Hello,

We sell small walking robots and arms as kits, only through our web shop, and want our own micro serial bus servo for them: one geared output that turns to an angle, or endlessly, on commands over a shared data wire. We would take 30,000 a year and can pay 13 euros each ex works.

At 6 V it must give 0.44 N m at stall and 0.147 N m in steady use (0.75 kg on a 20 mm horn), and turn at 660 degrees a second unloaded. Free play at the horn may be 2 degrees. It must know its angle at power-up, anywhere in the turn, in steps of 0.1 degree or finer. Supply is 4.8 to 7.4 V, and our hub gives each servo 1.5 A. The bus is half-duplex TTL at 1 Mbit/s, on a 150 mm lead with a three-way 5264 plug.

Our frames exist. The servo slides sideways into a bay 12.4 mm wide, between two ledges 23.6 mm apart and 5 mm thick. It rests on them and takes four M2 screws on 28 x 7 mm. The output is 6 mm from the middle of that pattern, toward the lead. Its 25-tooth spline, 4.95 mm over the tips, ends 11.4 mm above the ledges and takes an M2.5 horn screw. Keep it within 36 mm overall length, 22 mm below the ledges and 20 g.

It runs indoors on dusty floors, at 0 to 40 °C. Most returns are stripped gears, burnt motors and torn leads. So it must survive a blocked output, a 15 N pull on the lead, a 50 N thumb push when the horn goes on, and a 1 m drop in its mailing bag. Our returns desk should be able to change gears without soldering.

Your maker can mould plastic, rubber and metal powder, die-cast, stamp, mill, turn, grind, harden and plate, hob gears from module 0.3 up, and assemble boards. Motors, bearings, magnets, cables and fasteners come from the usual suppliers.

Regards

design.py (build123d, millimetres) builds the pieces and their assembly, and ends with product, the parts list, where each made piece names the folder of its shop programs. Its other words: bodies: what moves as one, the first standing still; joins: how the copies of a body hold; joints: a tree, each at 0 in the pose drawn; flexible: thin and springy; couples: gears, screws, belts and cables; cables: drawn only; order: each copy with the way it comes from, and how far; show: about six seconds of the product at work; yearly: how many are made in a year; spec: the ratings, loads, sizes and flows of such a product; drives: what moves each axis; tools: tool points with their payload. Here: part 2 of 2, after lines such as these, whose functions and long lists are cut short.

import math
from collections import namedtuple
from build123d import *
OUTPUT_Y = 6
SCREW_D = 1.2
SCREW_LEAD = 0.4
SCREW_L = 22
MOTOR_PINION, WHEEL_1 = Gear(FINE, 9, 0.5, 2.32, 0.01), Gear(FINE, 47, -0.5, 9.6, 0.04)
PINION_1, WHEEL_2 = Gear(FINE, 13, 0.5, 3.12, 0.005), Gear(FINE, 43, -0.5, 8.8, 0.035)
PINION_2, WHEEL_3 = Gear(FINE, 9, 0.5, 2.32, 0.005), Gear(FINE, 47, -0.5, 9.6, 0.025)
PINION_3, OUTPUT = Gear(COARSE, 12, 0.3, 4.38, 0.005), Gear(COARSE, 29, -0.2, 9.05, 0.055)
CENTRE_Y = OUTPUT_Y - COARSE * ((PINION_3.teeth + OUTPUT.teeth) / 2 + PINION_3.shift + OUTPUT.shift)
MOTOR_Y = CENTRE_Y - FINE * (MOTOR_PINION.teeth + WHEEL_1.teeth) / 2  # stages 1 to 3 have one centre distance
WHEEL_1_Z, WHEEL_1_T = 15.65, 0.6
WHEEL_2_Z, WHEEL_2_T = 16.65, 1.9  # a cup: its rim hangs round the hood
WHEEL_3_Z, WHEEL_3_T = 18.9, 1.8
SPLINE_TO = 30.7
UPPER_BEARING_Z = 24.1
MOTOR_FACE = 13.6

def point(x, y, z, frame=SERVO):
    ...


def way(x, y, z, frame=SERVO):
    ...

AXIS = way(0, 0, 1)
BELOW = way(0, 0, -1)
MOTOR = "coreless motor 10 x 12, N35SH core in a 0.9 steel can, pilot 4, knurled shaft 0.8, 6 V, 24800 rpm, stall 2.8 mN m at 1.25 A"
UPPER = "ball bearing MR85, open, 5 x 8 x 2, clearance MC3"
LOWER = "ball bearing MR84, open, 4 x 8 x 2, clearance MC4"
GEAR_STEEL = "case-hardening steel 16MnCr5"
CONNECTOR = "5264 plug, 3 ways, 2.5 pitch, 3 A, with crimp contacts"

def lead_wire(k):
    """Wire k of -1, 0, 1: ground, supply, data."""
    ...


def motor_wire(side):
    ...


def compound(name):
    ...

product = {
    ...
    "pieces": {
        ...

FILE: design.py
        "Middle case": {"folder": "middle_case", "material": "PA6-GF30", "finish": "black plastic"},
        "Bottom case": {"folder": "bottom_case", "material": "PA6-GF30", "finish": "black plastic"},
        "Motor pinion": {"folder": "motor_pinion", "material": "brass C360", "finish": "brass"},
        "First wheel": {"folder": "first_wheel", "material": "brass C360", "finish": "brass"},
        "First pinion": {"folder": "first_pinion", "material": GEAR_STEEL, "finish": "steel"},
        "Second wheel": {"folder": "second_wheel", "material": "brass C360", "finish": "brass"},
        "Second pinion": {"folder": "second_pinion", "material": GEAR_STEEL, "finish": "steel"},
        "Third gear": {"folder": "third_gear", "material": GEAR_STEEL, "finish": "steel"},
        "Output gear": {"folder": "output_gear", "material": GEAR_STEEL, "finish": "nickel"},
        "Magnet carrier": {"folder": "magnet_carrier", "material": "acetal (POM)", "finish": "white plastic"},
        "Control board": {"folder": "control_board", "material": "FR4", "finish": "green"},
        "Grommet": {"folder": "grommet", "material": "TPE", "finish": "black rubber"},
        "Label": {"folder": "label", "material": "PET", "finish": "black plastic", "flexible": True},
        "Case screw": {"bought": "thread-forming pan head screw for plastics 1.2 x 22, cross recess", "material": "steel", "finish": "nickel",
                       "threads": [{"male": True, "d": SCREW_D, "pitch": -SCREW_LEAD, "from": [0, 0, 0], "to": [0, 0, -SCREW_L]}]},
        "Motor can": {"bought": MOTOR, "material": "steel, nickel plated", "finish": "nickel", "grams": 4.3},
        "Motor rotor": {"bought": MOTOR, "material": "copper winding on a steel shaft", "finish": "copper", "grams": 0.7},
        "Centre pin": {"bought": "hardened pin 1.5 f6 x 11.5, ground, 60 HRC", "material": "bearing steel 100Cr6", "finish": "steel"},
        "Top bush": {"bought": "sintered bronze bush 1.5 x 2.5 x 2, oiled", "material": "sintered bronze", "finish": "bronze"},
        "Deck bush": {"bought": "sintered bronze bush 1.5 x 2.5 x 1.5, oiled", "material": "sintered bronze", "finish": "bronze"},
        "Pinion bush": {"bought": "flanged sintered bush 1 x 2 x 2.5, flange 2.6 x 0.25, oiled", "material": "sintered bronze", "finish": "bronze"},
        "Hood bush": {"bought": "flanged sintered bush 1 x 2 x 1.2, flange 2.6 x 0.25, oiled", "material": "sintered bronze", "finish": "bronze"},
        "Upper inner ring": {"bought": UPPER, "material": "bearing steel 100Cr6", "finish": "steel", "grams": 0.1},
        "Upper outer ring": {"bought": UPPER, "material": "bearing steel 100Cr6", "finish": "steel", "grams": 0.2},
        "Lower inner ring": {"bought": LOWER, "material": "bearing steel 100Cr6", "finish": "steel", "grams": 0.1},
        "Lower outer ring": {"bought": LOWER, "material": "bearing steel 100Cr6", "finish": "steel", "grams": 0.29},
        "Magnet": {"bought": "neodymium disc magnet 2.5 x 1.5, magnetised across", "material": "neodymium", "finish": "nickel", "grams": 0.055},
        "Plug housing": {"bought": CONNECTOR, "material": "PA6", "finish": "white plastic", "grams": 0.17},
        "Plug contact": {"bought": CONNECTOR, "material": "phosphor bronze", "finish": "tin", "grams": 0.06},
    },
    "bodies": {
        "case": ["Middle case-1"],
        "output": ["Output gear-1", "Upper inner ring-1", "Lower inner ring-1", "Magnet carrier-1", "Magnet-1"],
        "third gear": ["Third gear-1", "Centre pin-1"],
        "second gear": ["Second wheel-1", "Second pinion-1"],
        "first gear": ["First wheel-1", "First pinion-1"],
        "rotor": ["Motor rotor-1", "Motor pinion-1"],
    },
    # A push on the spline goes through the carrier into the lower bearing, a pull into the upper one, whose inner ring slides on its journal.
    "joins": [
        ["Motor pinion-1", "Motor rotor-1", "press"],  # on a knurl
        ["First wheel-1", "First pinion-1", "press"],  # on stub teeth
        ["Second wheel-1", "Second pinion-1", "press"],
        ["Third gear-1", "Centre pin-1", "glue"],  # retaining compound; only the bushes' friction turns against it
        ["Deck bush-1", "Middle case-1", "press"],
        ["Hood bush-1", "Middle case-1", "press"],
        ["Top bush-1", "Top case-1", "press"],
        ["Pinion bush-1", "Top case-1", "press"],
        ["Upper outer ring-1", "Top case-1", "press"],
        ["Lower outer ring-1", "Middle case-1", "press"],
        ["Lower inner ring-1", "Magnet carrier-1", "press"],
        ["Magnet carrier-1", "Output gear-1", "press"],  # on the key
        ["Magnet-1", "Magnet carrier-1", "press"],  # between ribs
        ["Motor can-1", "Middle case-1", "glue"],
        ["Control board-1", "Middle case-1", "press"],  # on two ribbed pegs
        *[[f"Label-{k}", f"{part} case-1", "glue"] for k in (1, 2) for part in ("Bottom", "Middle", "Top")],
    ],
    "joints": [
        {"name": "output", "type": "hinge", "on": "case", "moves": "output", "at": point(0, OUTPUT_Y, UPPER_BEARING_Z), "axis": AXIS},
        {"name": "third gear", "type": "hinge", "on": "case", "moves": "third gear", "at": point(0, CENTRE_Y, WHEEL_3_Z), "axis": AXIS},
        {"name": "second gear", "type": "hinge", "on": "case", "moves": "second gear", "at": point(0, MOTOR_Y, WHEEL_2_Z), "axis": AXIS},
        {"name": "first gear", "type": "hinge", "on": "case", "moves": "first gear", "at": point(0, CENTRE_Y, WHEEL_1_Z), "axis": AXIS},
        {"name": "rotor", "type": "hinge", "on": "case", "moves": "rotor", "at": point(0, MOTOR_Y, MOTOR_FACE), "axis": AXIS},
    ],
    "couples": [
        {"follows": "third gear", "drive": "output", "ratio": -OUTPUT.teeth / PINION_3.teeth, "between": ["Third gear-1", "Output gear-1"]},
        {"follows": "second gear", "drive": "third gear", "ratio": -WHEEL_3.teeth / PINION_2.teeth, "between": ["Second pinion-1", "Third gear-1"]},
        {"follows": "first gear", "drive": "second gear", "ratio": -WHEEL_2.teeth / PINION_1.teeth, "between": ["First pinion-1", "Second wheel-1"]},
        {"follows": "rotor", "drive": "first gear", "ratio": -WHEEL_1.teeth / MOTOR_PINION.teeth, "between": ["Motor pinion-1", "First wheel-1"]},
    ],
    # 218 : 1 turns the motor's 2.8 mN m into 0.44 N m at stall with 72% efficiency, and the 24000 rpm at which it drags the gears into 110 rpm.
    # The output's free play is 1.3 degrees in teeth and bushes, and 0.2 in the ball bearings. The teeth run in grease, which is no piece
    "drives": [{"joint": "output", "by": ["Motor can-1", "Motor rotor-1"], "rated": 0.147, "peak": 0.44, "speed": 660, "brake": False}],
    # The rated torque lifts this load on a 20 mm horn, with the servo screwed down by its tabs. No horn is fitted, so the point lies on the axis
    "tools": [{"on": "Output gear-1", "at": point(0, OUTPUT_Y, SPLINE_TO), "payload_kg": 0.75}],
    # Rails: VM, 4.8 to 7.4 V and 1.5 A at most, from the host by the lead's two black wires (26 AWG, 3 A contacts) to pads J1; suppressor D1 takes up what the motor feeds back.
    #        +3V3, 30 mA, from regulator U3 for controller U1, angle chip U2 and bus buffer U4.
    # Motor: bridge Q1 to Q4 (3.4 A), by the red and blue wires from pads J2. U1 reads its current at shunt R11 and holds it to 1.25 A, which spares the upper bearing;
    #        it works out the winding's heat from that current, and drops a blocked output to a fifth of its effort within 2 s.
    # Encoder: U2 on the board under the magnet. Thermistor and voltage divider: on the board, to U1's converter.
    # Bus: the white wire, half duplex through U4. There is no brake or stop button: the host cuts VM or commands torque off.
    # The lead is one flat three-core cable, gripped by the grommet and with a bead of glue over its solder joints; it is drawn as three wires
    "cables": [*[lead_wire(k) for k in (-1, 0, 1)], motor_wire(-1), motor_wire(1)],
    "order": [
        {"put": ["Middle case-1"]},
        {"put": ["Deck bush-1", "Hood bush-1"], "from": AXIS, "travel": 8},
        {"put": ["Lower outer ring-1", "Lower inner ring-1"], "from": AXIS, "travel": 10},
        {"group": "magnet", "steps": [{"put": ["Magnet carrier-1"]}, {"put": ["Magnet-1"], "from": BELOW, "travel": 4}]},
        {"put": ["@magnet"], "from": AXIS, "travel": 13},
        compound("first"),
        {"put": ["@first gear"], "path": [[1.5 * v for v in way(0, 1, 0)], [8 * v for v in AXIS]]},
        compound("second"),
        {"put": ["@second gear"], "from": AXIS, "travel": 10},
        {"group": "third gear", "steps": [{"put": ["Third gear-1"]}, {"put": ["Centre pin-1"], "from": AXIS, "travel": 11}]},
        {"put": ["@third gear"], "from": AXIS, "travel": 10},
        {"put": ["Output gear-1"], "from": AXIS, "travel": 16},
        {"group": "top", "steps": [{"put": ["Top case-1"]}, {"put": ["Top bush-1", "Pinion bush-1"], "from": BELOW, "travel": 9},
                                   {"put": ["Upper outer ring-1", "Upper inner ring-1"], "from": BELOW, "travel": 9}]},
        {"put": ["@top"], "from": AXIS, "travel": 15},
        {"group": "motor", "steps": [{"put": ["Motor can-1", "Motor rotor-1"]}, {"put": ["Motor pinion-1"], "from": AXIS, "travel": 4}]},
        # The programmed board, the motor and the lead in its grommet are soldered together and run in a nest outside the case. They go in one after the other on their wires.
        {"put": ["@motor"], "from": BELOW, "travel": 14},
        {"put": ["Control board-1"], "from": BELOW, "travel": 6},
        {"put": ["Grommet-1"], "from": BELOW, "travel": 6},
        {"put": ["Bottom case-1"], "from": BELOW, "travel": 10},
        {"put": [f"Case screw-{k}" for k in (1, 2, 3, 4)], "from": BELOW, "travel": 25},
        {"put": ["Label-1"], "from": [-1, 0, 0], "travel": 5},
        {"put": ["Label-2"], "from": [1, 0, 0], "travel": 5},
        {"put": ["Plug housing-1", "Plug contact-1", "Plug contact-2", "Plug contact-3"], "from": [0, 0, 1], "travel": 10},  # the plug comes crimped on the lead, and goes in with the grommet
    ],
    "show": [{"move": {"output": 90}, "seconds": 1}, {"move": {"output": -90}, "seconds": 1.5}, {"move": {"output": 360}, "seconds": 2.5, "steady": True}, {"move": {"output": 0}, "seconds": 1.5}],
    # Mass with the lead's wires, the board's parts and grease, which are drawn without weight; watts and load at stall.
    "spec": {"grams": 17.8, "volts": 6, "watts": 7.5, "mates": [["Output gear-1", "M2.5"]], "loads": [{"joint": "output", "newton_metres": 0.44}]},
}
